A university team takes part in harbour trials for unmanned craft. It needs a small autonomous underwater vehicle that students can build, carry to the quay and repair between runs. The vehicle works without a tether. It must steer, dive and hold depth, see ahead and below, scan its surroundings by sonar, take the bearing of an acoustic pinger, and sever a thin upright mooring cord. At the surface it talks to the shore by radio. One push from outside must stop every drive. Batteries must come out by hand.

The team already owns some equipment, which has to fit:
- a notebook computer, 285 × 204 × 28 mm and 1.4 kg, with its own battery
- a scanning sonar, 50 mm across and 80 mm long, and an echo sounder, 50 mm across, both for 24 V
- an attitude unit, 58 × 58 × 22 mm

Money is short, so this is a cheap product for its kind, though a flooded computer would cost more than a good seal. The university workshop machines metal and plastics, welds, works sheet and wood, and prints plastics. Outside firms offer casting, moulding, forging, grinding, coating, cutting and circuit boards.

| Target or limit | Value |
|---|---|
| Vehicles built | 1 a year |
| Mass, ready to dive | 25 kg at most |
| Length × width × height, with aerial, loose cable apart | 1,000 × 700 × 800 mm at most |
| Diving depth | 6 m |
| Running time | 1.5 h at an average of 70 W, from 11.1 V |
| Load along each drive's line of thrust | 21.7 N |
| Surroundings | IP68; fresh and salt water; 0 to 45 °C |
| Cord to sever | up to 3 mm |
| Power lost at any depth | rises unaided |

## Design

**What six metres does to a notebook**

Water at 6 m presses with 1,000 × 9.81 × 6 = 59 kPa. That is mild for a small round housing and severe for a large flat one. The notebook is the largest thing that must stay dry, so it sets the hull.

A cylinder would need a bore of at least 206 mm to pass a section of 204 × 28 mm. It carries pressure well, but everything slides out through one end, and both ends need large machined seals. I take a bought protective case instead, 300 × 225 × 132 mm inside, with hinges, latches and a cord seal. The notebook has at least 7.5 mm free on each side, and the whole top opens by hand. The price is a flat roof under 0.300 × 0.225 m × 59 kPa = 4.0 kN.

**Leading the roof's load past the computer**

An aluminium plate 4 mm thick in the lid would stiffen the roof, but it weighs 0.73 kg, more than all the buoyancy left in reserve at 6 m. A beech batten does it more lightly. Its feet stand 0.5 mm above two plywood rails, one ahead of the notebook and one behind it. The rails stand on a loose deck, and two steel braces carry the deck.

I estimate that 1.7 kN takes this path and the case walls take the rest. Each rail then has 850 N in the middle of a 122 mm span: 850 × 122 / 4 = 25.9 N m, which on a 9 × 32 mm section gives 17 MPa. Birch plywood bears about 25 MPa. The braces are 316 steel, which leaves the compass alone, with windows for the wiring.

**A frame that weighs little under water**

The case sits in an open, flooded sledge of 42 mm tube, and most of what is outside is clamped to the tubes. Clamped instruments can be moved without new holes. Aluminium tube of 42 × 2 mm would cost 0.43 kg of buoyancy per metre. Polypropylene pipe with a 1 mm glass-fibre sheath is about neutral, and it welds.

The corners have a 24 mm centre radius, too tight for any butt-weld fitting, so they are milled from plate with 20 mm straights for the welding jig.

Four stainless pillars carry the case through the cross tubes. A bolt draws an aluminium bush metal to metal on each pillar, so neither plywood nor tube can relax the O-ring's squeeze of a quarter.

**Floating up, thrusting down**

A ballast tank needs a pump and valves, and can fail full. I let the vehicle float by about 1 kg and push it down. That takes 9.8 N, and two upright thrusters give an estimated 24 N together. Two more at the sides drive and steer. A further pair for sideways motion would draw 2 × 3.3 A × 11.1 V = 73 W, the whole average budget, so I leave it out. Buoyancy above the centre of mass resists roll.

Foam floats lie between the cross tubes. Alone they leave 0.5 kg, and at 6 m the case may give way by 0.4 l, which would leave 0.1 kg, less than the error of my mass sum. The room between the tubes is taken, so two foam rods, 48 mm thick and 150 mm long, are tied outside the top rails. They measure 0.54 l at 80 kg/m³ and add 0.54 × (1 − 0.08) = 0.5 kg of lift. Lengthwise their middles lie at the centre of buoyancy, so the trim stays. Steel bars under the stern tube set the trim. Ballast plates under the keel set the reserve, with more of them for salt water.

**The thruster cartridge**

A bought brushed motor, rated 0.12 N m at 4.25 A, drives a 76 mm propeller in a duct. On 11.1 V I expect 3.3 A, or 0.12 × 3.3 / 4.25 = 0.093 N m, at 2,400 rpm and 12 N. Two ball bearings carry the shaft. Two shaft seals with grease between them are rated for 3 bar at 3,000 rpm. One wire bail draws cap, housing and duct together, so two nuts hold a thruster shut. They are reached with the guard and the propeller off.

**Holding thrust on round tubes**

Each side thruster stands 93.5 mm from its rail's axis on two clamps 46 mm apart. The clamps see 21.7 × 93.5 / 46 = 44 N. The mount leans out at 45 degrees, which makes the vehicle 627 mm wide; straight out it would be 682 mm.

The upright thrusters stand inside the bow and stern tubes, each on one steel strip. The worst section, beside the clamp's slot, sees about 21.7 × 92 / 126 × 73 / 30.7 = 38 MPa. The thrust acts 48.5 mm from the tube's axis, so the clamp must grip with 21.7 × 48.5 / 21 = 50 N at the tube's surface.

**Catching a cord and cutting it**

A fixed blade would need the vehicle's own push of about 24 N, far off centre, and the vehicle would swing away. Instead, two acetal arms form a V with a mouth about 64 mm wide and lead the cord into a slot. A servo knife shears it there. The slot lies 24 to 34 mm from the shaft, so 1 N m gives 42 to 29 N. The servo sits in a PVC canister with a shaft seal.

**Eyes and ears**

Two webcams sit in turned PVC shells behind 5 mm glass. Over the 60 mm bore the pane sees 1.24 × 0.059 × (30/5)² = 2.6 MPa.

The sonar hangs head down under the middle, 15 mm clear of the ground when the vehicle stands on its legs. It turns its own head and puts at most 0.04 N m on its mount. Three hydrophones under the keel give the pinger's bearing. The aerial stands on a mast.

**Power and leads**

An 11.1 V, 10 Ah pack feeds drives and boards. Two small packs in series feed the sonars. The stop button on the lid breaks the current to the coils of two relays, one in each rail. Most outside leads are 5 mm and end in sealed plugs. Each kind of circuit has its own poles and key, so no plug fits another kind's socket. Plugs of one kind could still be swapped, so each lead carries a numbered tag, and the same number is scribed into the case beside its socket. The model shows neither tags nor numbers.

**Making one**

At one vehicle a year no mould pays. Tubes are sawn and drilled; flat parts are laser-cut or routed; housings are turned from bar or thick pipe. Ducts and propellers are sintered in nylon because their shapes suit neither lathe nor sheet.

**Building and opening it**

1. Weld the frame; fit legs and trim weights.
2. Clamp on the bow and stern modules, built on the bench.
3. Seal the case on its pillars, set it in the frame and bolt on the keel plate.
4. Wire the floor board from above; lay in deck and notebook; fit the lid.
5. Fit mast, plugs, side thrusters and ballast, and tie on the rail floats.

For a battery change, a hand screw vents the case and two latches open it. The notebook is unplugged and lifted out, then the loose deck. The packs below are strapped and plugged.

**Check against the brief**

- One a year: met, without moulds.
- Mass: met, about 20 kg of the 25 kg allowed, or 10 kg each for two carriers.
- Size: met, about 890 × 627 × 708 mm against 1,000 × 700 × 800 mm. The aerial's loose lead hangs further aft.
- Owned equipment: all of it fits. The two small packs give 22.2 V nominal, so the 24 V sonars are to be tested on them.
- Depth of 6 m and IP68: to be tested. I expect the roof to creep 11 mm at the attitude unit, which has 12 mm of room. The 1 mm left is within the estimate's error, so before release the roof must be stiffened or the unit moved.
- Running time: missed by sum, and to be tested. A lithium pack should give up only about 80% of its charge: 0.8 × 111 Wh / 70 W = 1.3 h. It needs about 12 Ah, whose room and weight are to be worked out. All four thrusters at full power draw 147 W and use up that 80% in about 36 minutes. The notebook's battery must last too.
- Load of 21.7 N: to be tested. The steel strips bear it by sum, with 38 MPa against a yield of about 200 MPa, but the clamps' grip is unproven; if one slips, its mount needs another. The thrust available on 11.1 V is nearer 12 N.
- Fresh and salt water: to be tested. Ballast allows for both, with more plates on longer bolts at sea, but the final trim is made in the water, and painted steel and aluminium beside stainless bolts need rinsing, watching, and insulating sleeves and washers, which aren't in the model yet.
- 0 to 45 °C: to be tested, since warmth speeds the creep.
- Cord of 3 mm: it fits the 6 mm slot; the cut is to be tested.
- Rising unaided: to be tested, and the weakest point. At 6 m the case may give way by 0.4 l, which leaves about 0.6 kg of the 1 kg. Pushing the vehicle under takes 9.8 N of the 24 N, and more of the battery than a smaller reserve would. If weighing in the water shows less, foam must be added.
- Stop by one push: not shown under load. The button drops both relays, but four thrusters starting together draw 4 × 10 = 40 A through one 30 A relay, which may fail to break it. Starts must be staggered or the relay enlarged.
- Batteries out by hand: met, with no tool.
- Steering, diving, views, pinger and radio: provided for; performance to be tested.
- Cost: not costed.

Two more weaknesses stay open. The attitude unit tilts with the roof by an estimated 3 to 6 degrees at depth, so its roll and pitch readings are off, though depth and heading do not use them; the change to roof or unit must cure this too. The legs also stand in the sonar's view and cast narrow shadows, the widest at the port aft leg with its extra nuts. The team has yet to say whether it can spare those bearings.

design.py (build123d, millimetres) builds the pieces and their assembly, and ends with product, the parts list, where each made piece names the folder of its shop programs. Part 1 of 4:

FILE: design.py
"""X points aft, y to starboard, z up. A dry case stands in a flooded sledge of tube, and all else is clamped to the tubes."""

import math
from collections import defaultdict

from build123d import *


# ---- Sledge
TUBE_D = 42  # 40 x 6.7 polypropylene pipe; its 1 mm sheath of glass fibre is taken as part of the wall
TUBE_WALL = 7.7
BEND_R = 24  # tighter than any butt-weld fitting: the corners are milled from plate
BEND_STRAIGHT, BEND_BORE, BEND_BORE_PAST = 20, 25, 16  # a straight at each end for the welding jig; the bores are drilled on past it
BOW_FLOOD_TURN = 22.5
LOOP_Y = 200
RAIL_Z, TOP_Z = 151, 327
BOW_BEND_X, POST_X = -231, 262
SLOPE = 45
BOW_TUBE_TURN = 30  # the bow tube meets the bend this far above its foremost point
STERN_TUBE_Z = 197
BEARER_X = 88
COPE_START = 7  # a cope's ears end this far from the axis of the tube that they meet
FLOOD_D, FLOOD_PITCH = 6, 100
LEG_X, LEG_L, ROD_HOLE = (-177, 123), 185, 8.5
MAST_Y, MAST_FOOT_Z, MAST_L = 21, 163, 480

TUBE_R = TUBE_D / 2
BEND_Z = RAIL_Z + BEND_R
BEND_LEG = BEND_R * math.tan(math.radians(SLOPE / 2))
SLOPE_X = BOW_BEND_X - BEND_R * math.sin(math.radians(SLOPE))
SLOPE_Z = BEND_Z + BEND_R * math.cos(math.radians(SLOPE))
SLOPE_L = (TOP_Z - SLOPE_Z) / math.sin(math.radians(SLOPE)) - BEND_LEG
TOP_RAIL_X = SLOPE_X + (TOP_Z - SLOPE_Z) / math.tan(math.radians(SLOPE)) + BEND_LEG
RAIL_END_X = POST_X - BEND_R
BOW_TUBE_X = BOW_BEND_X - BEND_R * math.cos(math.radians(BOW_TUBE_TURN))
BOW_TUBE_Z = BEND_Z + BEND_R * math.sin(math.radians(BOW_TUBE_TURN))
CROSS_HALF = LOOP_Y - COPE_START
BEARER_HALF = LOOP_Y - BEND_R - BEND_LEG
FOOT_L = BEND_R / math.sin(math.radians(SLOPE)) - BEND_LEG
BOLT_Y, BOLT_HOLE = 36, 6.6  # four pillars hold case and keel plate to the bearers
PILLAR_HOLE, PILLAR_SEAT_W, PILLAR_SEAT_DEPTH = 13, 26, 2  # each passes its bearer and sits on a milled flat
LEAD_TIES_Y = -92, 92  # the aerial's lead is tied along the aft bearer


def row(first, count, pitch=FLOOD_PITCH):
    return [first + k * pitch for k in range(count)]


# A tube lies along x. Its sizes: start, end, and cross holes as (x, axis, diameter).
TOP_HOLES_X = row(-93, 4)  # the first lies in the corner
BOTTOM_RAIL = BOW_BEND_X + BEND_STRAIGHT, RAIL_END_X - BEND_STRAIGHT, [(x, "Y", FLOOD_D) for x in row(-125, 4)] + [(x, "Z", ROD_HOLE) for x in LEG_X]
TOP_RAIL = TOP_RAIL_X + BEND_STRAIGHT, RAIL_END_X - BEND_STRAIGHT, [(x, "Z", FLOOD_D) for x in TOP_HOLES_X[1:]] + [(x, "Y", FLOOD_D) for x in row(-35, 3)]
SLOPE_TUBE = BEND_STRAIGHT, SLOPE_L - BEND_STRAIGHT, [(x, "Z", FLOOD_D) for x in row(45, 2)] + [(82, "Y", FLOOD_D)]
REAR_POST = BEND_Z + BEND_STRAIGHT, TOP_Z - BEND_R - BEND_STRAIGHT, [(238, "Y", FLOOD_D)]
LEVEL_HOLES, UPRIGHT_HOLES = [(x, "Y", FLOOD_D) for x in row(-100, 3)], row(-150, 4)
VENTS = [(x, "Z", FLOOD_D) for x in (-FLOOD_PITCH, FLOOD_PITCH)]  # let the air out where bolts fill other upright holes
BOW_TUBE = -CROSS_HALF, CROSS_HALF, [(x, "Z", FLOOD_D) for x in UPRIGHT_HOLES] + LEVEL_HOLES
STERN_TUBE = -CROSS_HALF, CROSS_HALF, [(x, "Z", BOLT_HOLE) for x in UPRIGHT_HOLES] + LEVEL_HOLES + VENTS + [(MAST_Y, "Z", ROD_HOLE)]
BEARER = BEND_STRAIGHT - BEARER_HALF, BEARER_HALF - BEND_STRAIGHT, LEVEL_HOLES + VENTS + [(x, "Z", PILLAR_HOLE) for x in (-BOLT_Y, BOLT_Y)]

# ---- Keel plate, floats, weights, hydrophones and sonar mount
KEEL_T, KEEL_L, KEEL_W, KEEL_WAIST = 3, 2 * BEARER_X + 30, 170, 70
KEEL_Z = BEND_Z - TUBE_R - KEEL_T
WEIGHT_L, WEIGHT_W, WEIGHT_T, WEIGHTS = 145, 30, 6, 3  # under the stern tube, they bring the centre of mass plumb under the centre of buoyancy
WEIGHT_Y, WEIGHT_HOLES_Y = -86, (-150, -100, -50)  # a bolt, the tube's vent, a bolt
# Ballast hangs on both sides of the centre of buoyancy, so that it sets the reserve and leaves the trim alone.
# As drawn the sheathed vehicle floats in fresh water with 1 kg to spare, of which the case loses 0.4 at 6 m; for the sea it takes five more plates a side, on bolts 25 long.
BALLAST_X, BALLAST_Y, BALLAST_L, BALLAST_W, BALLAST_T, BALLAST_PITCH, BALLAST_PLATES = -22, 108, 80, 40, 2, 40, 1
BALLAST_BOLTS_X = BALLAST_X - BALLAST_PITCH / 2, BALLAST_X + BALLAST_PITCH / 2
CLINCH_D, CLINCH_H, CLINCH_HOLE, CLINCH_SHANK = 11, 4, 8.7, 0.9  # self-clinching nuts M6 in the keel plate take the ballast's bolts
FLOAT_L, FLOAT_T, FLOAT_Y, FLOAT_TONGUE, FLOAT_TONGUE_Y, FLOAT_R, FLOAT_HOLE = 132, 40, (80, 176), 80, 36, 6, 14  # between the bearers
FLOAT_SLOT_W, FLOAT_SLOT_Y = 26, 144  # two slots let in the side thruster's clamp straps and their screwdriver
RAIL_FLOAT_D, RAIL_FLOAT_L, RAIL_FLOAT_TILT, RAIL_FLOAT_TIES = 48, 150, 45, (-50, 50)  # outside the top rails, clear of their flood holes; centred on the ballast's x, they leave the trim alone
HYDROPHONES = [(-52, -68), (-52, 68), (52, 68)]
HYDROPHONE_D, HYDROPHONE_L, HYDROPHONE_NECK = 20, 22, 10
JUNCTION, JUNCTION_X, JUNCTION_FOOT = (24, 40, 16), -28, 3  # joins the hydrophones' three leads to one
JUNCTION_SCREWS = [(JUNCTION_X, y) for y in (-27, 27)]
SONAR_D, SONAR_Z, SONAR_HEAD, SONAR_L, SONAR_CLAMP_Z = 50, 15, 14, 80, 56
STRUT_T, STRUT_W, STRUT_FLANGE, STRUT_LOW = 1.5, 32, 13.5, 27
STRUT_KNEE, STRUT_WEB_TOP, STRUT_FOOT_X, STRUT_FOOT_Y = 98, 140, (-43, -3), 31  # over the sonar the flanges widen to two feet
STRUT_SCREWS = [(x, y) for x in (-36, -10) for y in (-24, 24)]
STRUT_HOLES, STRUT_HOLE_X = list(zip(row(33, 5, 9), (3, 6, 3, 3, 3))), 9  # height and diameter
SLEEVE_T, SLEEVE_Z, SLEEVE_H, SLEEVE_GAP = 3, 76, 68, 1

# ---- Rubber-lined pipe clamps and band clips, as sold: the length of the M8 boss for each size
CLAMP_BOSS = {42: 16, 50: 10, 75: 10}
CLIP_T, CLIP_W, WORM_TURN = 1, 20, 75
WORM_SLOTS, WORM_SLOT, WORM_SLOT_ARC = 20, (1.6, 7), (95, 150)  # count, size, and where they start and how far they run
LINER_T, LINER_W, BAND_T, BAND_W, EAR_GAP, EAR_HOLE, EAR_END = 3, 24, 1.5, 16, 3, 13, 18.5


def reach(d):
    """From a clamp's axis to the end of its boss."""
    return d / 2 + LINER_T + BAND_T + CLAMP_BOSS[d]


STRUT_X = reach(SONAR_D)

# ---- Case. z = 0 is the seam
CASE_X, CASE_Y, BASE_DEPTH, LID_DEPTH, WALL, ROOF = 225, 300, 102, 30, 4, 5
CORNER_R, EDGE_R, RIB_W, RIB_H = 22, 10, 4, 3
RIM_X, RIM_Y, RIM_R, BASE_RIM, LID_RIM = 262, 330, 38, 9, 11
RIB_Y, LATCH_Y = (72.5, 115.5), 94
FRONT_X = -146  # the ribs stand out this far to guard the latches
CROSS_RIB_X, HANDLE_LUG_Y = 84, 65
SEAL_OUT, CORD_D, GROOVE_W, GROOVE_H, TONGUE_W, TONGUE_H = 6, 5, 6, 5.2, 2.4, 1.2  # the tongue squeezes the cord by a fifth
MOUTH_W, MOUTH_H = 4, 1  # the groove's lips keep the cord in the open lid
HINGE_X, KNUCKLE_R, KNUCKLE_W, KNUCKLES, PIN_D, LID_OPEN = 138, 5.5, 7.8, 7, 4, 100
LATCH_X, LATCH_Z, LATCH_W, LATCH_OPEN = -138, 15, 38, 90
LOCK_X, LOCK_Y, LOCK_D, LOCK_END = -131, 135, 8, -141
GUARD_T, GUARD_W, GUARD_L, GUARD_DROP = 1, 18, 20, 8
SOCKET_HOLE, SOCKET_D, PLUG_L = 27.4, 27, 70
# Each kind of circuit has its own connector: its poles, their diameter, and the angle from the main key to a second one
CONNECTORS = {"Thruster": (2, 2.4, 70), "Gauge": (4, 1.6, 110), "USB": (5, 1.6, 150), "Sonar": (6, 1.6, 210), "Cutter": (7, 1.6, 250), "Hydrophone": (9, 1.6, 290)}
KEY_W, KEY_R, POLE_R, POLE_L = (3, 1.6), 9.5, 5.5, 6
SIDE_SOCKETS = [(-64, -39), (71, -39), (-22, -59), (28, -65)]  # x, z
BOW_SOCKETS = [(-LATCH_Y, -70), (LATCH_Y, -70), (-38, -67), (38, -67)]  # y, z
AFT_SOCKET, AFT_LEAD, VALVE_Z = (34, -65), (-LATCH_Y, -53), -49
VENT_D, VENT_SEAT, VENT_KNOB_H, VENT_STEM, VENT_OPEN = 22, 5, 7, 12, 720  # two turns of the knob let air into a case that has cooled
VENT_THREAD, VENT_FLAT, VENT_RING, VENT_GLAND = 6, 2, (8, 2), (12.4, 1.5)
SWITCH_AT, SWITCH_HOLE, SWITCH_STROKE = (88, -42), 22.4, 4
NAMEPLATE = 75, 22, 44, 78  # middle and size of its recess

WALL_X, WALL_Y = CASE_X / 2 + WALL, CASE_Y / 2 + WALL
SEAM_Z = BEND_Z + TUBE_R + RIB_H + WALL + BASE_DEPTH
FLOOR_Z = SEAM_Z - BASE_DEPTH

# ---- Double-throw latch. A link hangs on the lid's pin, which is the origin; a lever turns on the link's tongue
LATCH_FACE, LINK_W, LINK_PLAY = FRONT_X - LATCH_X, 14, 0.3
LEVER_AT, LEVER_L, LEVER_T, LEVER_OPEN = (-2.5, -31), 25, 5, 90
LEVER_PIN, LEVER_HUB, LEVER_BAR = 3, 3.8, 4.2  # the bar under the hub meets the tongue at both ends of the throw
TOE_AT, TOE_R = (-1, 5.8), 1.5  # from the lever's pin: the toes bear under the base's ledge, 10 degrees past centre
LIP_W, LIP_H = 2.8, 1.6  # the ledge's lip keeps the toes in when the water takes their load
FINGER_T, FINGER_L, FINGER_SLOT = 1.6, 14, 1.2  # two springy fingers snap the shut lever into the ribs; it opens at 14 N
RIDGE_H, RIDGE_W, RIDGE_L, NOTCH_DEPTH = 1.2, 3, 3, 1
LEDGE_Z = LATCH_Z + LEVER_AT[1] + TOE_AT[1] + TOE_R + 0.05

# ---- Potted cable penetrator, M8 x 1, with an O-ring under its head
LEAD_D, PENETRATOR_D, PENETRATOR_L, PENETRATOR_HOLE, PENETRATOR_HEAD, PENETRATOR_GROOVE = 5, 8, 12, 8.2, 6, 1.15
HOUSING_WALL = 6  # of cameras, cutter and gauge, where it passes

# ---- Pillar and bush. A bolt draws the bush down on the pillar, metal on metal, with the case's floor between them.
# The O-ring in the pillar's head is squeezed by a quarter; the pillar's holes are blind, and neither tube nor plywood is in the bolt's grip.
PILLAR_D, PILLAR_HEAD, PILLAR_FLATS, PILLAR_FLATS_L, PILLAR_TAP, PILLAR_DRILL = 12, 24, 10, 8, 10, 13
PILLAR_RING, PILLAR_GLAND = (12, 2.5), (17.2, 1.9)
PILLAR_L, PILLAR_HEAD_T = RIB_H + TUBE_D, RIB_H + PILLAR_SEAT_DEPTH
BUSH_SPIGOT, BUSH_D, BUSH_BRIM, BUSH_BRIM_T = 10, 15, 19, 1.6
CASE_HOLE, BUSH_HOLE = BUSH_SPIGOT + 0.3, BUSH_D + 0.5

# ---- Inner frame and what it carries
FLOOR_X, FLOOR_Y, FLOOR_T, POCKET_DEPTH, PILOT_D = 204, 280, 9, 3, 2.2
BOLT_SEAT_D, BOLT_SEAT_DEPTH = 20, 4
BRACE_Y, BRACE_T, BRACE_H, BRACE_L, BRACE_FLANGE, BRACE_FOOT_L = 61, 2, 55, 224, 21, 170
BRACE_SCREW_Y, BRACE_FOOT_SCREWS, DRIVER_HOLE = 14.5, (-76, 0, 76), 7
BRACE_WINDOWS, BRACE_WINDOW_H, BRACE_WINDOW_R = {-72: 44, 0: 60, 72: 44}, 28, 8  # middle and length; the posts beside the outer two carry the deck's rails
DECK_X, DECK_Y, DECK_T, DECK_WAY_Y, DECK_WAY = 224, 266, 6, 102, (22, 28)
DECK_TONGUE_X = -42, 49  # between the sockets the deck props the side walls
DECK_RAIL_T, DECK_RAIL_L, TENON_Y, TENON_L = 9, 164, 30, 30
BATTEN_T, BATTEN_H, BATTEN_GAP = 18, 26, 0.5  # the batten's feet land on the deck's rails once the water presses on the lid
NOTEBOOK, BUFFER = (204, 285, 28), (30, 9, 7)
MAIN_PACK, MAIN_PACK_AT, MAIN_STRAPS_X = (150, 46, 48), (0, 32), (-40, 40)
SONAR_PACK, SONAR_PACKS_AT = (18, 52, 30), (76, 110)
STRAP_W, STRAP_T, STRAP_SLOT, STRAP_GROOVE = 20, 1.5, (26, 3), 2.5
BOARD_T, BOARD_INSET, SPACER_H = 1.6, 4, 6
MOTOR_BOARD, MOTOR_BOARDS_AT = (110, 52), [(-40, -110), (-40, 110)]
INTERFACE_BOARD, INTERFACE_AT = (100, 42), (-50, -37)
POWER_BOARD, POWER_AT = (98, 62), (50, -27)
HUB, HUB_AT, USB_PLUG, HUB_PITCH = (100, 20, 22), (-51, -5), (8, 16, 14), 11
HUB_PORTS = dict(zip(("notebook", "spare", "front camera", "interface", "radio", "converter", "digitiser", "attitude"), row(-44, 8, HUB_PITCH)))
RADIO, RADIO_AT = (76, 46, 14), (58, -115)
CONVERTER, CONVERTER_AT = (60, 34, 16), (66, -116)  # on top of the radio
DIGITISER, DIGITISER_AT = (32, 46, 14), (36, 112)
ATTITUDE, ATTITUDE_AT, ATTITUDE_BODY, ATTITUDE_FLANGE = (58, 58, 22), (35, 104), (50, 38), 3
CLEAT_L, CLEAT_H, CLEAT_LIP, CLEAT_ROOT = 34, 10, 8, 6  # cleats welded into the lid take the screws of batten and attitude unit, so that none pierces the roof
CLEAT_HOLES, BATTEN_CLEATS_X = [(-12, -3), (12, -3)], (-60, 60)
ANCHOR_W, ANCHOR_T, ANCHOR_LIP, ANCHOR_ROOT, ANCHOR_REBATE = 24, 5, 16, 10, 2  # the leads to the lid are tied to an anchor on each side of the hinge
ANCHOR_HOLE, ANCHOR_HOLE_Y, ANCHOR_LEAD_Y, ANCHOR_TIE = 3.5, -5.5, -12, (2.5, 1)
BASE_ANCHOR_Z, LID_ANCHOR_X, LID_ANCHOR_Y = -3, 92, {-1: -116, 1: 84}
STOP_WIRE, ATTITUDE_LEAD = 1.4, 2.5

# Middles of the boards' screw terminals and plugs
POLE_PITCH = 5.08
MOTOR_TERMINALS = {"motor 1": (-30, -20), "supply": (0, -20), "motor 2": (30, -20), "bus": (26, 21)}
FUSE_PLUGS = {"battery": (32, 23), "starboard": (34.5, -24), "port": (13.5, -24), "auxiliary": (-8, -17), "hub": (-8, -25), "stop": (-6, 24),
              "pack 1": (-32, 24), "pack 2": (-20, 24), "sonars": (-32, -16)}
# Pitch, and height when mated. Only plugs of the same circuit fit each other's place: XT60, XT30, VH for the sonar packs, PH with two poles for the stop loop and three for the sonars.
POWER_PLUGS = {"battery": (7.2, 24), "starboard": (5, 18), "port": (5, 18)}
SMALL_PLUGS = {"auxiliary": (2.5, 7.1), "hub": (2.5, 7.1), "stop": (2, 8), "pack 1": (3.96, 16.5), "pack 2": (3.96, 16.5), "sonars": (4, 8)}
INTERFACE_PLUGS = {"port": (-32, -15), "starboard": (-15, -15), "gauge": (2, -15), "cutter": (19, -15), "supply": (34, -15), "spare": (32, 15), "usb": (5, 7)}
SERVO_PLUGS = {"bus": (12, 0), "servo": (-12, 12)}
DEPTH_PLUGS = {"bus": (0, 0), "sensor": (0, -11)}

TRAY_Z = FLOOR_Z + FLOOR_T
DECK_Z = TRAY_Z + BRACE_H
BOARD_Z = TRAY_Z + SPACER_H
NOTEBOOK_Z = DECK_Z + DECK_T

# ---- Thruster. z runs from the duct's inlet to the nose, +x points to the mount
DUCT_R, DUCT_LIP_R, THROAT_R, DUCT_L = 46, 47.5, 39.5, 48
MOUNT_X, MOUNT_Z = 50, (-22, 104)
INSERT_D, INSERT_L = 6.4, 7  # the hole for an M5 heat-set insert
NOTCH_W, NOTCH_H, GRILLE_T, GRILLE_SCREW_R, GRILLE_SPOKES = 7.4, 5.5, 3, 44.3, 8
HOUSING_D, HOUSING_BORE, HOUSING_Z = 42, 37, (5, 98)
RING_ROOT, RING_GROOVE, RING_CORD = 33, 3.3, 2.5
TAIL_RING_Z, NOSE_RING_Z, NOSE_SPIGOT_Z, DOME_Z = 10, 93, 87.5, 103.5
BOSS_D, BOSS_Z = 22, -8
SHAFT_D, SEAL_D, SEAL_L, SEAL_SEAT = 6, 16, 5, 10.2  # two pressure seals 6 x 16 x 5 with grease between them
BEARING_D, BEARING_L, BEARING_SPACER = 15, 5, 2  # 696
CIRCLIP_D, CIRCLIP_T, CIRCLIP_SLOT, CIRCLIP_LAND = 15.7, 1, 1.1, 1.1  # DIN 472 15 x 1
MOTOR_D, MOTOR_L, MOTOR_Z, MOTOR_BOSS, MOTOR_SHAFT, MOTOR_PEG_X = 35.8, 50, 36, 13, 3.17, 12.5
COUPLING_D, COUPLING_Z, SET_SCREW_Z = 11, 29, 25
PROP_D, PROP_PITCH, PROP_Z, HUB_D, HUB_Z, DRIVE_PIN_Z = 76, 60, -23, 26, (-34, -12), -14
PROP_SEAT_D = 5  # thinner than the seals' track, so that their lips pass the pin's hole unharmed
BLADE = [(8, 15, 3.6), (16, 22, 3.2), (25, 29, 2.6), (33, 27, 2.2), (39, 18, 1.8)]  # radius, chord, thickness
BAIL_D, BAIL_R, BAIL_Z, BAIL_END, BAIL_THREAD, BAIL_GROOVE = 3, 22.7, 102, -9, 12, 4
LUG_T, NOSE_FLAT, PORT_TILT = 4, 19.5, 35  # the flats for stalk and penetrator lie this far from the dome's centre
STALK_D, STALK_NECK, STALK_SCREW_Z, STALK_STUD_L, STALK_STUD_DEPTH = 18, 11, 9, 20, 7

SEAT_Z = BOSS_Z + SEAL_SEAT
CIRCLIP_Z = SEAT_Z + CIRCLIP_LAND
SPACER_Z = CIRCLIP_Z + CIRCLIP_SLOT + 0.1
BEARING_Z = SPACER_Z + BEARING_SPACER, SPACER_Z + 2 * BEARING_SPACER + BEARING_L
SHOULDER_Z = BEARING_Z[1] + BEARING_L
CLIP_Z = BEARING_Z[0] - 0.8

# ---- Thruster mounts
SIDE_DUCT_X, SIDE_TILT, SIDE_CLAMPS_X = 48, 45, (-26, 20)
BRACKET_T, BRACKET_W, BRACKET_FLANGE, BRACKET_X = 2, 40, 12, (-85, 38, 80)
BRACKET_LOW_FLANGE = 7  # under the duct
UPRIGHT_DUCT_Z, STRIP_T, STRIP_W, STRIP_L, POST_D, POST_BORE, POST_L = 146, 4, 20, 148, 12, 5.5, 40
STRIP_HOLES = (-45, -30, 30, 45)

# ---- Cameras. z = 0 is the bezel's face, the camera looks along +z
BEZEL_D, BEZEL_T, WINDOW_D, BEZEL_PCD = 96, 7, 56, 85
CAMERA_D, CAMERA_L, CAMERA_CLAMP_Z = 75, 94, -40
PANE_D, PANE_T, GASKET_T, GASKET_SQUEEZED, RECESS_D, CAMERA_BORE = 72, 5, 2, 1.6, 72.4, 60
CARRIER_Z, CARRIER_T, CARRIER_SCREW_X, WEBCAM, WEBCAM_SCREW_Y = -48, 3, 26, (34, 44, 20), 16
CAMERA_LEAD = 0, -10
FRONT_CAMERA_Y, FRONT_CAMERA_TILT, ARM_SPAN, ARM_W, ARM_T = -87, 7, 20, 24, 4
DOWN_CAMERA_Y, DOWN_CAMERA_TILT = 26, 8
RECESS_Z = -BEZEL_T - PANE_T - 2 * GASKET_SQUEEZED

# ---- Line cutter. z = 0 is the canister's underside, -x points ahead
CUTTER_Y, CUTTER_TILT, CUTTER_LEAN, CUTTER_REACH, CUTTER_YAW, CUTTER_CLAMP_Z = -152, 8, 13, 118, 3, 74
CAN_D, CAN_BORE, CAN_SOCKET_D, CAN_SOCKET_Z, CAN_TOP = 75, 69, 82, 88, 100
CAP_D, CAP_FLOOR, CAP_H = 83, 12, 18
LID_D, LID_T, LID_PLUG, LID_RING_Z, LID_SCREW_Z, CUTTER_LEAD = 78, 4.5, 20, 85, 95, (12, 0)
CAN_RELIEF, CAN_RELIEF_Z, CAN_LEAD_IN = 71.4, 92, 3.3  # the O-ring, 70 across, passes the screws' holes free and is squeezed by a 20 degree cone below them
PRY_W, PRY_DEPTH = 1.5, 1.5  # a screwdriver goes in under the rim and prises the lid out
KNIFE_X, KNIFE_Z, KNIFE_T, KNIFE_L, KNIFE_W, KNIFE_SWING, KNIFE_FLATS = -14, -25.9, 2, 42, 8, 60, 4.5
BLOCK_X, BLOCK_W, BLOCK_T, BLOCK_BOSS_X, BLOCK_BOSS_Z = (-42, 30), 52, 10, (-22, 8), -19
STUD_X, STUD_Y, STUD_L, STUD_DEPTH = (-30, 0), 19, 55, 6
GUIDE_T, GUIDE_TIP_X, GUIDE_TIP_Y, GUIDE_THROAT_X, LOWER_GUIDE_Z = 5, {-1: -198, 1: -173}, 35, -38, -31
# The knife shears the line against the lower slot's flank; the studs' nuts set that arm 0.1 under the knife.
SLOT_L, SLOT_Y = 10, {1: (3, -3), -1: (-1, 8)}  # flanks of the lower and the upper slot: they lie as a plumb line does in the leaning cutter
FLARE_L, FLARE_W = 19, 13  # opposite each finger a short horn leads the line on into the slot
KNIFE_SEAL_SEAT = SEAL_L + 0.3
SERVO_HOLES = [(KNIFE_X + x, y) for x in (-14.65, 34.85) for y in (-5, 5)]  # standard servo's ears
SERVO_POST, BOARD_POST, SERVO_EAR, CUTTER_BOARD_D, SERVO_WAY = 20, 30, 2.5, 67, ((-4, 22), 8)
HORN_D, HORN_T, HORN_FACE, HORN_PILOT, HORN_SCREW_Y, FLANGE_T = 20, 3, 17, 6, 7, 2  # the servo's own disc horn
SERVO_Z = CAP_FLOOR + SERVO_POST + SERVO_EAR
HORN_Z = SERVO_Z - HORN_FACE

# ---- Echo sounder, pressure sensor, aerial
ECHO_Y, ECHO_TILT, ECHO_REACH, ECHO_D, ECHO_SPAN = 147, 9, 99, 50, (-17, 27)
GAUGE_Z, GAUGE_TURN, GAUGE_D, GAUGE_BORE, GAUGE_L, GAUGE_FLOOR = 265, 56, 50, 42, 56, 13
GAUGE_PORT, GAUGE_BOARD_D, GAUGE_SCREW_X, GAUGE_PLUG = 6.2, 40, 15, 8
AERIAL_Z, AERIAL_D, AERIAL_TURN, AERIAL_TIES = 478, 24, -45, (580, 632)

LOW = (Align.CENTER, Align.CENTER, Align.MIN)
SIDES = (-1, 1)
CASE_BOLTS = [(a * BEARER_X, b * BOLT_Y) for a in SIDES for b in SIDES]
BALLAST_BOLTS = [(x, side * BALLAST_Y) for side in SIDES for x in BALLAST_BOLTS_X]


# ======== Shared features
def turned(profile):
    """Half section in (radius, z), to be revolved about z."""
    with BuildSketch(Plane.XZ) as section:
        Polygon(*profile, align=None)
    return section.sketch


def revolved(profile):
    with BuildPart() as piece:
        revolve(turned(profile), Axis.Z)
    return piece.part


def pin(d, start, end, mode=Mode.ADD):
    """A cylinder from one point to another, in the piece being built."""
    way = Vector(end) - Vector(start)
    with Locations(Plane(start, z_dir=way)):
        Cylinder(d / 2, way.length, align=LOW, mode=mode)


def hole(d, start, end):
    pin(d, start, end, Mode.SUBTRACT)


def drilled(d, x, y, face, depth, way=-1):
    """A blind hole with its drill point, from the face at that z."""
    end = face + way * depth
    point = [(0, face), (d / 2, face), (d / 2, end), (0, end + way * 0.3 * d)]
    revolve(Pos(x, y) * turned(point), Axis((x, y, 0), (0, 0, 1)), mode=Mode.SUBTRACT)


def block(x, y, z, mode=Mode.ADD):
    """A box between two values on each axis."""
    with Locations((sum(x) / 2, sum(y) / 2, sum(z) / 2)):
        Box(*(abs(b - a) for a, b in (x, y, z)), mode=mode)


def prism(outline, y0, y1, mode=Mode.ADD):
    """An outline in (x, z), drawn out between two values of y."""
    extrude(Pos(0, y0) * turned(outline), y1 - y0, dir=(0, 1, 0), mode=mode)


def hexagon(flats, z, height, mode=Mode.ADD):
    with BuildSketch(Plane.XY.offset(z)) as outline:
        RegularPolygon(flats / 2, 6, major_radius=False)
    extrude(outline.sketch, height, mode=mode)


def folded(points, thickness, plane):
    """Section of a bent sheet along its middle line; the inside radius is one thickness."""
    with BuildSketch(plane) as section:
        with BuildLine():
            FilletPolyline(*points, radius=1.5 * thickness)
        trace(line_width=thickness)
    return section.sketch


def ring(outside, inside, height):
    with BuildPart() as piece:
        Cylinder(outside / 2, height, align=LOW)
        Hole(inside / 2)
    return piece.part


def plate(outline, thickness):
    with BuildPart() as piece:
        extrude(outline, thickness)
    return piece.part


def polar(radius, degrees):
    return radius * math.cos(math.radians(degrees)), radius * math.sin(math.radians(degrees))


# ======== Sledge
def tube(start, end, holes, copes=()):
    with BuildPart() as piece:
        with BuildSketch(Plane.YZ.offset(start)):
            Circle(TUBE_R)
            Circle(TUBE_R - TUBE_WALL, mode=Mode.SUBTRACT)
        extrude(amount=end - start)
        for x, axis, d in holes:
            way = Vector(0, TUBE_D, 0) if axis == "Y" else Vector(0, 0, TUBE_D)
            hole(d, Vector(x, 0, 0) - way, Vector(x, 0, 0) + way)
        for x in copes:
            hole(TUBE_D, (x, 0, -TUBE_D), (x, 0, TUBE_D))
    return piece.part


def make_bottom_rail():
    return tube(*BOTTOM_RAIL)


def make_top_rail():
    return tube(*TOP_RAIL)


def make_slope_tube():
    return tube(*SLOPE_TUBE)


def make_rear_post():
    return tube(*REAR_POST)


def make_stern_tube():
    return tube(*STERN_TUBE, copes=(-LOOP_Y, LOOP_Y))


def make_bearer():
    with BuildPart() as bearer:
        add(tube(*BEARER))
        for x in (-BOLT_Y, BOLT_Y):
            block((x - PILLAR_SEAT_W / 2, x + PILLAR_SEAT_W / 2), (-TUBE_R, TUBE_R), (TUBE_R - PILLAR_SEAT_DEPTH, TUBE_R), Mode.SUBTRACT)
    return bearer.part


# The loop's middle line where the bow tube meets it, in that tube's (y, z): round the bend, then up the slope.
COPE_CENTRE = polar(-BEND_R, BOW_TUBE_TURN)
COPE_ARC = -90, 90 - SLOPE


def make_bow_tube():
    with BuildPart() as piece:
        add(tube(*BOW_TUBE))
        for x in (-LOOP_Y, LOOP_Y):
            with BuildLine(Plane.YZ.offset(x)) as path:
                arc = CenterArc(COPE_CENTRE, BEND_R, COPE_ARC[0], COPE_ARC[1] - COPE_ARC[0])
                Line(arc @ 1, arc @ 1 + TUBE_D * (arc % 1))
            with BuildSketch(Plane(path.wire() @ 0, z_dir=path.wire() % 0)):
                Circle(TUBE_R)
            sweep(path=path.wire(), mode=Mode.SUBTRACT)
    return piece.part


# A corner turns about z, from +x on. Its sizes: angle, length of its second straight, and cross holes as (middle, direction, diameter).
BEND_90 = 90, BEND_STRAIGHT, []
DRILLED_BEND_90 = 90, BEND_STRAIGHT, [(polar(BEND_R, 45), (0, 0, 1), FLOOD_D)]
BEND_45 = SLOPE, BEND_STRAIGHT, [((BEND_R, TOP_RAIL_X - TOP_HOLES_X[0]), (1, 0, 0), FLOOD_D)]
BEND_135 = 180 - SLOPE, BEND_STRAIGHT, [(polar(BEND_R, BOW_FLOOD_TURN), (0, 0, 1), FLOOD_D)]
BEARER_FOOT = SLOPE, FOOT_L - COPE_START, [(Vector(polar(BEND_R, SLOPE)) + Vector(polar(FOOT_L, SLOPE + 90)), (0, 0, 1), TUBE_D)]  # coped for the bottom rail


def bend_ends(angle, last):
    """For each straight: the middle of its end, the way in from there, its length, and the depth of its bore."""
    past = min(BEND_BORE_PAST, math.floor(BEND_R * math.tan(math.radians(angle / 2))))
    straights = (Vector(BEND_R, 0), Vector(0, 1), BEND_STRAIGHT), (Vector(polar(BEND_R, angle)), Vector(polar(1, angle - 90)), last)
    return [(root - way * length, way, length, length + past) for root, way, length in straights]


def pipe_bend(angle, last, holes):
    """Its share of the sheath is taken as part of the wall"""
    with BuildPart() as bend:
        with BuildSketch(Plane.XZ):
            with Locations((BEND_R, 0)):
                Circle(TUBE_R)
        revolve(axis=Axis.Z, revolution_arc=angle)
        for mouth, way, length, _ in bend_ends(angle, last):
            pin(TUBE_D, mouth, mouth + way * length)
        for mouth, way, _, depth in bend_ends(angle, last):
            with Locations(Plane(mouth, z_dir=way)):
                add(revolved([(0, 0), (BEND_BORE / 2, 0), (BEND_BORE / 2, depth), (0, depth + 0.3 * BEND_BORE)]), mode=Mode.SUBTRACT)
        for at, way, d in holes:
            hole(d, Vector(at) - Vector(way) * TUBE_D, Vector(at) + Vector(way) * TUBE_D)
    return bend.part


def make_bend_90():
    return pipe_bend(*BEND_90)


def make_drilled_bend_90():
    return pipe_bend(*DRILLED_BEND_90)


def make_bend_45():
    return pipe_bend(*BEND_45)


def make_bend_135():
    return pipe_bend(*BEND_135)


def make_bearer_foot():
    return pipe_bend(*BEARER_FOOT)


PILLAR_OUTSIDE = [(PILLAR_D / 2 - 0.5, -PILLAR_L), (PILLAR_D / 2, 0.5 - PILLAR_L), (PILLAR_D / 2, -PILLAR_HEAD_T), (PILLAR_HEAD / 2, -PILLAR_HEAD_T), (PILLAR_HEAD / 2, -0.5), (PILLAR_HEAD / 2 - 0.5, 0)]
PILLAR_INSIDE = [(PILLAR_GLAND[0] / 2 + 0.3, 0), (PILLAR_GLAND[0] / 2, -0.3), (PILLAR_GLAND[0] / 2, -PILLAR_GLAND[1]), (0, -PILLAR_GLAND[1])]
PILLAR_THREADS = (-PILLAR_GLAND[1], -1), (-PILLAR_L, 1)  # the face that each starts on, and its way


def make_case_pillar():
    """z = 0 lies under the case's floor. A spanner holds it by the flats at its foot"""
    with BuildPart() as pillar:
        revolve(turned([(0, -PILLAR_L), *PILLAR_OUTSIDE, *PILLAR_INSIDE]), Axis.Z)
        for face, way in PILLAR_THREADS:
            hole(6, (0, 0, face), (0, 0, face + way * PILLAR_TAP))
            drilled(5, 0, 0, face, PILLAR_DRILL, way)
        for side in SIDES:
            block((-PILLAR_D, PILLAR_D), (side * PILLAR_FLATS / 2, side * PILLAR_D), (-PILLAR_L, PILLAR_FLATS_L - PILLAR_L), Mode.SUBTRACT)
    return pillar.part


BUSH_LOW, BUSH_SEAT = -WALL - PILLAR_GLAND[1], FLOOR_T - BOLT_SEAT_DEPTH
BUSH_TOP = BUSH_SEAT + BUSH_BRIM_T
BUSH_OUTSIDE = [(BUSH_SPIGOT / 2 - 0.3, BUSH_LOW), (BUSH_SPIGOT / 2, BUSH_LOW + 0.3), (BUSH_SPIGOT / 2, 0), (BUSH_D / 2 - 0.3, 0), (BUSH_D / 2, 0.3), (BUSH_D / 2, BUSH_SEAT), (BUSH_BRIM / 2, BUSH_SEAT), (BUSH_BRIM / 2, BUSH_TOP)]


def make_floor_bush():
    """z = 0 lies on the case's floor, over the O-ring; its brim keeps the floor board down"""
    return revolved([(BOLT_HOLE / 2, BUSH_LOW), *BUSH_OUTSIDE, (BOLT_HOLE / 2, BUSH_TOP)])


def make_keel_plate():
    with BuildSketch() as outline:
        Rectangle(KEEL_L, KEEL_WAIST)
        with GridLocations(KEEL_L - 66, 0, 2, 1):
            Rectangle(66, KEEL_W)
        with Locations((BALLAST_X, 0)):
            Rectangle(BALLAST_L, 2 * BALLAST_Y + BALLAST_W)
        fillet(outline.vertices(), 8)
        with Locations(*CASE_BOLTS):
            Circle(BOLT_HOLE / 2, mode=Mode.SUBTRACT)
        with Locations(*BALLAST_BOLTS):
            Circle(CLINCH_HOLE / 2, mode=Mode.SUBTRACT)
        with Locations(*HYDROPHONES):
            Circle(HYDROPHONE_NECK / 2 + 0.25, mode=Mode.SUBTRACT)
        with Locations(*[(STRUT_X + x, y) for x, y in STRUT_SCREWS], *JUNCTION_SCREWS):
            Circle(2.25, mode=Mode.SUBTRACT)
    return plate(outline.sketch, KEEL_T)


def make_trim_weight():
    with BuildPart() as weight:
        Box(WEIGHT_W, WEIGHT_L, WEIGHT_T)
        with Locations(*[(0, y - WEIGHT_Y) for y in WEIGHT_HOLES_Y]):
            Hole(BOLT_HOLE / 2)
    return weight.part


def make_ballast_plate():
    with BuildPart() as weight:
        Box(BALLAST_L, BALLAST_W, BALLAST_T)
        with GridLocations(BALLAST_PITCH, 0, 2, 1):
            Hole(BOLT_HOLE / 2)
    return weight.part


def make_float():
    """Rigid closed-cell buoyancy foam, black, of 80 kg/m3, good for 1 MPa. Its tongue lies between the hydrophones; the port one is turned over"""
    with BuildSketch() as outline:
        for width, start in ((FLOAT_L, FLOAT_Y[0]), (FLOAT_TONGUE, FLOAT_TONGUE_Y)):
            with Locations((0, start)):
                Rectangle(width, FLOAT_Y[1] - start, align=(Align.CENTER, Align.MIN))
        with Locations(*[(x, FLOAT_SLOT_Y) for x in SIDE_CLAMPS_X]):
            Rectangle(FLOAT_SLOT_W, FLOAT_Y[1] - FLOAT_SLOT_Y, align=(Align.CENTER, Align.MIN), mode=Mode.SUBTRACT)
        fillet(outline.vertices(), FLOAT_R)
        with Locations(*[(x, BALLAST_Y) for x in BALLAST_BOLTS_X]):
            Circle(FLOAT_HOLE / 2, mode=Mode.SUBTRACT)
    return plate(outline.sketch, FLOAT_T)


def make_rail_float():
    """Turned from the same foam as the floats between the bearers"""
    r, length = RAIL_FLOAT_D / 2, RAIL_FLOAT_L
    return revolved([(0, 0), (r - 2, 0), (r, 2), (r, length - 2), (r - 2, length), (0, length)])


def make_sonar_strut():
    """A channel that hangs from the feet of its flanges; x = 0 is the inside of its web."""
    t, half, tip, (toe, heel) = STRUT_T, (STRUT_W - STRUT_T) / 2, STRUT_T - STRUT_FLANGE, STRUT_FOOT_X
    with BuildPart() as strut:
        extrude(folded([(tip, -half), (t / 2, -half), (t / 2, half), (tip, half)], t, Plane.XY.offset(STRUT_LOW)), STRUT_WEB_TOP - STRUT_LOW, dir=(0, 0, 1))
        for side in SIDES:
            prism([(tip, STRUT_KNEE), (tip, STRUT_WEB_TOP), (toe, STRUT_WEB_TOP)], side * half - t / 2, side * half + t / 2)
            foot = [(side * half, STRUT_WEB_TOP), (side * half, KEEL_Z - t / 2), (side * STRUT_FOOT_Y, KEEL_Z - t / 2)]
            extrude(folded(foot, t, Plane.YZ.offset(toe)), heel - toe, dir=(1, 0, 0))
        hole(ROD_HOLE, (0, 0, SONAR_CLAMP_Z), (t, 0, SONAR_CLAMP_Z))
        for z, d in STRUT_HOLES:
            hole(d, (t - STRUT_HOLE_X, -STRUT_W, z), (t - STRUT_HOLE_X, STRUT_W, z))
        for x, y in STRUT_SCREWS:
            hole(4.5, (x, y, KEEL_Z), (x, y, KEEL_Z - t))
    return strut.part


# The sleeve lies on the sonar and on the strut's two bends.
SLEEVE_CORNER = STRUT_X - STRUT_T, STRUT_W / 2 - 2 * STRUT_T
SLEEVE_LEAN = math.degrees(math.atan2(SLEEVE_CORNER[1], SLEEVE_CORNER[0]) + math.acos((SONAR_D / 2 - 2 * STRUT_T) / math.hypot(*SLEEVE_CORNER)))


def make_sonar_sleeve():
    """Neoprene wound round the sonar's back and its strut; one smooth turn"""
    big, small = (SONAR_D + SLEEVE_T) / 2, 2 * STRUT_T + SLEEVE_T / 2
    with BuildPart() as sleeve:
        with BuildSketch():
            with BuildLine():
                nose = CenterArc((0, 0), big, SLEEVE_LEAN, 180 - SLEEVE_LEAN)
                corner = CenterArc(SLEEVE_CORNER, small, 0, SLEEVE_LEAN)
                Line(corner @ 1, nose @ 0)
                Line(corner @ 0, (SLEEVE_CORNER[0] + small, SLEEVE_GAP / 2))
            trace(line_width=SLEEVE_T)
            mirror(about=Plane.XZ)
        extrude(amount=SLEEVE_H, dir=(0, 0, 1))
    return sleeve.part


# A hydrophone is a piezo disc on the thin floor of a cup, under a cap
# The resin that fills the cup and seals its lead is not drawn
HYDROPHONE_CUP = [(0, -HYDROPHONE_L), (8.5, -HYDROPHONE_L), (HYDROPHONE_D / 2, 1.5 - HYDROPHONE_L), (HYDROPHONE_D / 2, -3), (7.5, -3), (7.5, 2 - HYDROPHONE_L), (0, 2 - HYDROPHONE_L)]
HYDROPHONE_CAP = [(1.5, -8), (7, -8), (7.45, -7.55), (7.45, -3), (HYDROPHONE_D / 2, -3), (HYDROPHONE_D / 2, 0), (4, 0), (4, 2.5), (HYDROPHONE_NECK / 2, 2.5), (HYDROPHONE_NECK / 2, 10), (4, 11), (1.5, 11)]


def make_hydrophone_cup():
    return revolved(HYDROPHONE_CUP)


def make_hydrophone_cap():
    return revolved(HYDROPHONE_CAP)


# ======== Case: a protective case of moulded polypropylene, bought with its seal, latches and padlock guards, and drilled for the sockets
def tub(grow, depth):
    """The room inside the base (depth below 0) or the lid, grown on all sides."""
    with BuildPart() as room:
        with BuildSketch():
            RectangleRounded(CASE_X + 2 * grow, CASE_Y + 2 * grow, CORNER_R + grow)
        extrude(amount=depth + math.copysign(grow, depth))
        fillet(room.edges().group_by(Axis.Z)[-1 if depth > 0 else 0], EDGE_R + grow)
    return room.part


def seal_track(width):
    with BuildSketch() as track:
        for grow, mode in ((SEAL_OUT + width / 2, Mode.ADD), (SEAL_OUT - width / 2, Mode.SUBTRACT)):
            RectangleRounded(CASE_X + 2 * grow, CASE_Y + 2 * grow, CORNER_R + grow, mode=mode)
    return track.sketch


def rim_outline():
    with BuildSketch() as rim:
        RectangleRounded(RIM_X, RIM_Y, RIM_R)
        with BuildSketch(mode=Mode.PRIVATE) as bumpers:
            RectangleRounded(RIM_X, RIM_Y + 7, RIM_R)
            Rectangle(150, 2 * RIM_Y, mode=Mode.SUBTRACT)
        add(bumpers.sketch)
        with Locations(*[(LOCK_END + 20, side * LOCK_Y) for side in SIDES]):
            RectangleRounded(40, 36, 3)
        with Locations(*[(LOCK_X, side * LOCK_Y) for side in SIDES]):
            Circle(LOCK_D / 2, mode=Mode.SUBTRACT)
    return rim.sketch


def rib_outline(depth, front, back):
    """A rib that runs round the shell fore and aft, and stands out by the outlines given."""
    grow = WALL + RIB_H
    with BuildSketch(Plane.XZ) as rib:
        with Locations((0, (depth + math.copysign(grow, depth)) / 2)):
            Rectangle(CASE_X + 2 * grow, abs(depth) + grow)
        fillet(rib.vertices().group_by(Axis.Y)[-1 if depth > 0 else 0], EDGE_R + grow)
        for outline in (front, back):
            add(Polygon(*outline[:: 1 if winding(outline) > 0 else -1], align=None, mode=Mode.PRIVATE))
    return rib.sketch


def winding(outline):
    return sum(a[0] * b[1] - a[1] * b[0] for a, b in zip(outline, outline[1:] + outline[:1]))


def knuckles(first, web_z, play):
    """Every second knuckle of both hinges, each on a web to the rim."""
    for side in SIDES:
        for k in range(first, KNUCKLES, 2):
            middle = side * LATCH_Y + (k - KNUCKLES // 2) * KNUCKLE_W
            y = middle - KNUCKLE_W / 2 + play, middle + KNUCKLE_W / 2 - play
            pin(2 * KNUCKLE_R, (HINGE_X, y[0], 0), (HINGE_X, y[1], 0))
            prism([(HINGE_X, 0), (HINGE_X, math.copysign(KNUCKLE_R - 0.5, web_z)), (WALL_X - 1, web_z), (WALL_X - 1, math.copysign(1, web_z)), (RIM_X / 2, math.copysign(1, web_z))], *y)


def hinge_bore(d):
    hole(d, (HINGE_X, -CASE_Y / 2, 0), (HINGE_X, CASE_Y / 2, 0))


def make_case_base():
    under = -BASE_DEPTH - WALL
    tail = LATCH_Z + LEVER_AT[1] - LEVER_L
    front = [(-100, 0), (FRONT_X, 0), (FRONT_X, tail - 3), (-WALL_X - RIB_H, -62), (-100, -62)]
    back = [(100, 0), (RIM_X / 2, 0), (RIM_X / 2, -1), (HINGE_X, -1), (HINGE_X, 0), (HINGE_X + 11, 0), (HINGE_X + 11, -5), (WALL_X + RIB_H, -44), (100, -44)]
    lip = [(FRONT_X, LEDGE_Z), (FRONT_X + LIP_H, LEDGE_Z - LIP_H), (FRONT_X + LIP_W, LEDGE_Z - LIP_H), (FRONT_X + LIP_W, LEDGE_Z)]
    ledge, between_ribs = [(-100, -0.5), (FRONT_X, -0.5), *lip, (-100, LEDGE_Z)], (RIB_Y[1] - RIB_Y[0] - RIB_W) / 2
    with BuildPart() as base:
        add(tub(WALL, -BASE_DEPTH))
        extrude(rim_outline(), -BASE_RIM)
        extrude(seal_track(TONGUE_W), TONGUE_H)
        knuckles(0, -22, 0)
        for side in SIDES:
            for y in RIB_Y:
                extrude(Pos(0, side * y) * rib_outline(-BASE_DEPTH, front, back), RIB_W / 2, both=True)
            # lug of the handle, which the vehicle does without; gusset under the padlock lug
            prism([(-100, 0), (FRONT_X + 3, 0), (FRONT_X, -3), (FRONT_X, -16), (-WALL_X, -34), (-100, -34)], side * HANDLE_LUG_Y - 1.5, side * HANDLE_LUG_Y + 1.5)
            hole(PIN_D, (LATCH_X, side * (HANDLE_LUG_Y - 2), -10), (LATCH_X, side * (HANDLE_LUG_Y + 2), -10))
            prism([(-95, -1), (LOCK_END + 2, -1), (LOCK_END + 2, -BASE_RIM), (-105, -40), (-95, -40)], side * 148 - 1.5, side * 148 + 1.5)
            # ledge for the lever's toes, slotted for the link; notches for the lever's fingers
            prism(ledge, side * RIB_Y[0], side * RIB_Y[1])
            for half, x, z in ((LINK_W / 2 + LINK_PLAY, (FRONT_X - 1, LATCH_X + LEVER_AT[0] + LEVER_HUB), (0, LEDGE_Z - LIP_H)), (between_ribs + NOTCH_DEPTH, (FRONT_X + 1.5, FRONT_X + LEVER_T + 1), (tail - 1, tail + RIDGE_L + 1.5))):
                block(x, (side * LATCH_Y - half, side * LATCH_Y + half), z, Mode.SUBTRACT)
        block((-WALL_X - 3, -100), (-HANDLE_LUG_Y, HANDLE_LUG_Y), (-26, -1))
        add(tub(0, -BASE_DEPTH), mode=Mode.SUBTRACT)
        for x, y in CASE_BOLTS:
            hole(CASE_HOLE, (x, y, under), (x, y, -BASE_DEPTH))
        for x, z in SIDE_SOCKETS:
            hole(SOCKET_HOLE, (x, -WALL_Y, z), (x, WALL_Y, z))
        for d, y, z in [(SOCKET_HOLE, *at) for at in BOW_SOCKETS] + [(12.4, 0, VALVE_Z)]:
            hole(d, (-WALL_X, y, z), (0, y, z))
        for d, y, z in ((SOCKET_HOLE, *AFT_SOCKET), (PENETRATOR_HOLE, *AFT_LEAD)):
            hole(d, (0, y, z), (WALL_X, y, z))
        hinge_bore(PIN_D)
    return base.part

def make_case_lid():
    top = LID_DEPTH + ROOF
    heel = [Vector(HINGE_X, 0) + Vector(polar(r, LID_OPEN)) for r in (KNUCKLE_R + 0.5, 14)]  # lands on the base's ribs
    front = [(-100, 0), (FRONT_X, 0), (FRONT_X, 21), (-WALL_X + 4, top + 1), (-100, top + 1)]
    back = [(100, 0), (RIM_X / 2, 0), (RIM_X / 2, KNUCKLE_R + 0.5), *[(p.X, p.Y) for p in heel], (WALL_X - 4, top + 1), (100, top + 1)]
    with BuildPart() as lid:
        add(tub(WALL, top - WALL))
        extrude(rim_outline(), LID_RIM)
        knuckles(1, 19, 0.3)
        for side in SIDES:
            for y in RIB_Y:
                extrude(Pos(0, side * y) * rib_outline(top - WALL, front, back), RIB_W / 2, both=True)
            for x in (-CROSS_RIB_X, CROSS_RIB_X):
                block((x - 2, x + 2), (side * RIB_Y[0], side * RIB_Y[1]), (top - 1, top + 2))
            for x in (-45, 45):
                block((x - 1.5, x + 1.5), (side * CASE_Y / 2, side * (WALL_Y + 3)), (1, 20))
            prism([(-100, 0), (FRONT_X + 3, 0), (FRONT_X, 3), (FRONT_X, 12), (-WALL_X + 4, top - 4), (-100, top - 4)], side * HANDLE_LUG_Y - 1.5, side * HANDLE_LUG_Y + 1.5)
        block((-WALL_X - 3, -100), (-1.5, 1.5), (1, 20))
        add(tub(0, LID_DEPTH), mode=Mode.SUBTRACT)
        extrude(seal_track(MOUTH_W), MOUTH_H, mode=Mode.SUBTRACT)
        extrude(Pos(0, 0, MOUTH_H) * seal_track(GROOVE_W), GROOVE_H - MOUTH_H, mode=Mode.SUBTRACT)
        with BuildSketch(Plane.XY.offset(top)):
            with Locations(NAMEPLATE[:2]):
                RectangleRounded(*NAMEPLATE[2:], 3)
        extrude(amount=-0.6, mode=Mode.SUBTRACT)
        hole(SWITCH_HOLE, (*SWITCH_AT, LID_DEPTH), (*SWITCH_AT, top))
        hinge_bore(PIN_D + 0.2)
        hole(PIN_D, (LATCH_X, -CASE_Y / 2, LATCH_Z), (LATCH_X, CASE_Y / 2, LATCH_Z))
    return lid.part


def make_latch_link():
    """Turns about y. Shut, its tongue lies in the slot of the base's ledge; open, its heel lies on the lid's rim."""
    face, back, heel, (x, z) = LATCH_FACE, -3, LATCH_Z - LID_RIM, LEVER_AT
    head = [(heel, 0), (heel, 12), (0, 12), (face, 5), (face, 0.5 - LATCH_Z), (back, 0.5 - LATCH_Z), (back, -4), (0, -4)]
    tongue = [(face, -4), (face, z + 6), (x - LEVER_BAR, z + 4.7), (x - LEVER_BAR, z + 1), (x, z), (x + 2, z - LEVER_BAR), (x + LEVER_HUB, z - LEVER_BAR), (x + LEVER_HUB, -4)]
    with BuildPart() as link:
        prism(head, -LATCH_W / 2, LATCH_W / 2)
        pin(10, (0, -LATCH_W / 2, 0), (0, LATCH_W / 2, 0))
        prism(tongue, -LINK_W / 2, LINK_W / 2)
        pin(2 * LEVER_HUB, (x, -LINK_W / 2, z), (x, LINK_W / 2, z))
        block((face - 0.6, face), (-LINK_W / 2, LINK_W / 2), (z + 7, -6))  # thumb pad
        block((face - 1, face + 1), (-LINK_W / 2, LINK_W / 2), (0, 1.5), Mode.SUBTRACT)
        hole(PIN_D + 0.2, (0, -LATCH_W, 0), (0, LATCH_W, 0))
        hole(LEVER_PIN, (x, -LATCH_W, z), (x, LATCH_W, z))
    return link.part


LEVER_FACE, FINGER_ROOT = LATCH_FACE - LEVER_AT[0], FINGER_L - LEVER_L


def make_latch_lever():
    """Turns about y, on the origin."""
    face, back, half = LEVER_FACE, LEVER_FACE + LEVER_T, LATCH_W / 2
    body = [(LEVER_HUB, -LEVER_BAR), (-LEVER_BAR, -LEVER_BAR), (face, -7), (face, 0.5 - LEVER_L), (face + 0.5, -LEVER_L), (back, -LEVER_L), (back, FINGER_ROOT), (LEVER_HUB, -6.5)]
    with BuildSketch(Plane.XZ) as cheek:
        Circle(LEVER_HUB)
        Rectangle(2 * LEVER_HUB, LEVER_BAR, align=(Align.CENTER, Align.MAX))
        with Locations(TOE_AT):
            Circle(TOE_R)
        Polygon((-3.5, 1), (3.2, 1.8), (TOE_AT[0] + 1.2, TOE_AT[1] + 0.8), (TOE_AT[0] - 1.4, TOE_AT[1] + 0.3), align=None)
    with BuildPart() as lever:
        prism(body, -half, half)
        for side in SIDES:
            extrude(Pos(0, side * half) * cheek.sketch, half - LINK_W / 2 - LINK_PLAY, dir=(0, -side, 0))
            block((face, back), (side * half, side * (half - FINGER_T - FINGER_SLOT)), (-LEVER_L, FINGER_ROOT), Mode.SUBTRACT)
        hole(LEVER_PIN + 0.2, (0, -LATCH_W, 0), (0, LATCH_W, 0))
    return lever.part


def make_latch_finger():
    """Moulded with the lever; it hangs from its root at the origin, and its ridge points to +y."""
    with BuildPart() as finger:
        block((-LEVER_T / 2, LEVER_T / 2), (-FINGER_T, 0), (-FINGER_L, 0))
        with BuildSketch(Plane.XY.offset(0.5 - FINGER_L)):
            Polygon((RIDGE_W / 2, 0), (0.1, RIDGE_H), (-0.1, RIDGE_H), (-RIDGE_W / 2, 0), align=None)
        extrude(amount=RIDGE_L)
    return finger.part


def make_padlock_guard():
    """z = 0 lies on the lug, the padlock hole is at the origin."""
    t, edge = GUARD_T, LOCK_END - LOCK_X - 1.5 * GUARD_T
    with BuildPart() as guard:
        extrude(folded([(edge + GUARD_L, t / 2), (edge, t / 2), (edge, -GUARD_DROP)], t, Plane.XZ), GUARD_W / 2, both=True)
        Hole(LOCK_D / 2)
    return guard.part


def make_lid_seal():
    with BuildPart() as seal:
        with BuildSketch(mode=Mode.PRIVATE) as track:
            RectangleRounded(CASE_X + 2 * SEAL_OUT, CASE_Y + 2 * SEAL_OUT, CORNER_R + SEAL_OUT)
        path = track.sketch.wire()
        with BuildSketch(Plane(path @ 0, z_dir=path % 0)):
            Circle(CORD_D / 2)
        sweep(path=path)
    return seal.part


# ======== Inner frame
# At 6 m the water presses on lid and floor with 4 kN. The walls bear most of it; batten, deck rails and braces lead 1.7 kN past the notebook.
# Beside the batten the roof sinks 5 mm at once and, warm, creeps to 11 at the attitude unit, which has 12 mm of room; the batten sinks 2 mm, where it has 8.
# The unit tilts with the roof by 3 to 6 degrees. Depth and heading are held without that angle, and buoyancy keeps the vehicle level.
def board_holes(size):
    return [(a * (size[0] / 2 - BOARD_INSET), b * (size[1] / 2 - BOARD_INSET)) for a in SIDES for b in SIDES]


def shifted(points, at):
    return [(at[0] + x, at[1] + y) for x, y in points]


BOARDS = [("Motor controller", MOTOR_BOARD, at) for at in MOTOR_BOARDS_AT] + [("Interface board", INTERFACE_BOARD, INTERFACE_AT), ("Fuse board", POWER_BOARD, POWER_AT)]
BRACE_SCREWS = [(x, side * (BRACE_Y + BRACE_SCREW_Y)) for side in SIDES for x in BRACE_FOOT_SCREWS]
FLOOR_PILOTS = [p for _, size, at in BOARDS for p in shifted(board_holes(size), at)] + BRACE_SCREWS
FLOOR_POCKETS = [(MAIN_PACK_AT, MAIN_PACK[0] + 3, MAIN_PACK[1] + 2), (SONAR_PACKS_AT, 2 * SONAR_PACK[0] + 2, SONAR_PACK[1] + 3)]
FLOOR_R, POCKET_R = 14, 3
# A strap goes round the packs, down through two slots and along a groove under the board: its middle, its turn, and the width that it spans.
MAIN_STRAP, SONAR_STRAP = (MAIN_PACK[1], MAIN_PACK[2]), (2 * SONAR_PACK[0], SONAR_PACK[2])
STRAPS = [((x, MAIN_PACK_AT[1]), 90, MAIN_STRAP[0]) for x in MAIN_STRAPS_X] + [(SONAR_PACKS_AT, 0, SONAR_STRAP[0])]


def make_floor_board():
    length, width = STRAP_SLOT
    with BuildPart() as board:
        with BuildSketch():
            RectangleRounded(FLOOR_X, FLOOR_Y, FLOOR_R)
            with Locations(*FLOOR_PILOTS):
                Circle(PILOT_D / 2, mode=Mode.SUBTRACT)
            for at, turn, span in STRAPS:
                with Locations(Location(at, turn)):
                    with GridLocations(span + width, 0, 2, 1):
                        SlotOverall(length, width, rotation=90, mode=Mode.SUBTRACT)
        extrude(amount=FLOOR_T)
        with Locations(*[(x, y, FLOOR_T) for x, y in CASE_BOLTS]):
            CounterBoreHole(BUSH_HOLE / 2, BOLT_SEAT_D / 2, BOLT_SEAT_DEPTH)
        with BuildSketch(Plane.XY.offset(FLOOR_T)):
            for at, *size in FLOOR_POCKETS:
                with Locations(at):
                    RectangleRounded(*size, POCKET_R)
        extrude(amount=-POCKET_DEPTH, mode=Mode.SUBTRACT)
        with BuildSketch():
            for at, turn, span in STRAPS:
                with Locations(at):
                    RectangleRounded(span + 2 * width + 2, length + 2, POCKET_R, rotation=turn)
        extrude(amount=STRAP_GROOVE, mode=Mode.SUBTRACT)
    return board.part


def brace_web():
    """In (x, z): the web between its two bends. Above the curve of the case's floor it reaches from wall to wall."""
    with BuildSketch() as web:
        with Locations((0, BRACE_H - 2 * BRACE_T)):
            Rectangle(BRACE_FOOT_L, BRACE_H - 4 * BRACE_T, align=(Align.CENTER, Align.MAX))
            Rectangle(BRACE_L, BRACE_H - 5 * BRACE_T, align=(Align.CENTER, Align.MAX))
        for x, length in BRACE_WINDOWS.items():
            with Locations((x, BRACE_H / 2)):
                RectangleRounded(length, BRACE_WINDOW_H, BRACE_WINDOW_R, mode=Mode.SUBTRACT)
    return web.sketch


def make_steel_brace():
    """A channel along x, open to +y, of a steel that leaves the compass alone. The driver reaches the screws of its foot through its top flange."""
    t = BRACE_T
    with BuildPart() as brace:
        extrude(Plane.XZ * brace_web(), t / 2, both=True)
        for z, root, length in ((t / 2, 2.2 * t, BRACE_FOOT_L), (BRACE_H - t / 2, BRACE_H - 2.2 * t, BRACE_L)):
            extrude(folded([(0, root), (0, z), (BRACE_FLANGE, z)], t, Plane.YZ), length / 2, both=True)
        for x in BRACE_FOOT_SCREWS:
            hole(3.4, (x, BRACE_SCREW_Y, 0), (x, BRACE_SCREW_Y, t))
            hole(DRIVER_HOLE, (x, BRACE_SCREW_Y, BRACE_H - t), (x, BRACE_SCREW_Y, BRACE_H))
    return brace.part


def make_deck():
    """Lies loose on the braces with nothing wired to it, and lifts out by its finger holes."""
    with BuildSketch() as outline:
        RectangleRounded(DECK_X, DECK_Y, 12)
        with Locations((sum(DECK_TONGUE_X) / 2, 0)):
            RectangleRounded(DECK_TONGUE_X[1] - DECK_TONGUE_X[0], CASE_Y - 1, 4)
        with Locations(*[(DECK_X / 2, side * DECK_WAY_Y) for side in SIDES]):  # ways for the leads to the lid
            RectangleRounded(2 * DECK_WAY[0], DECK_WAY[1], 6, mode=Mode.SUBTRACT)
        with GridLocations(DECK_X, 2 * TENON_Y, 2, 2):
            Rectangle(2 * DECK_RAIL_T, TENON_L + 0.2, mode=Mode.SUBTRACT)
        with Locations((0, 26)):
            with GridLocations(34, 0, 4, 1):
                Circle(10, mode=Mode.SUBTRACT)
    return plate(outline.sketch, DECK_T)
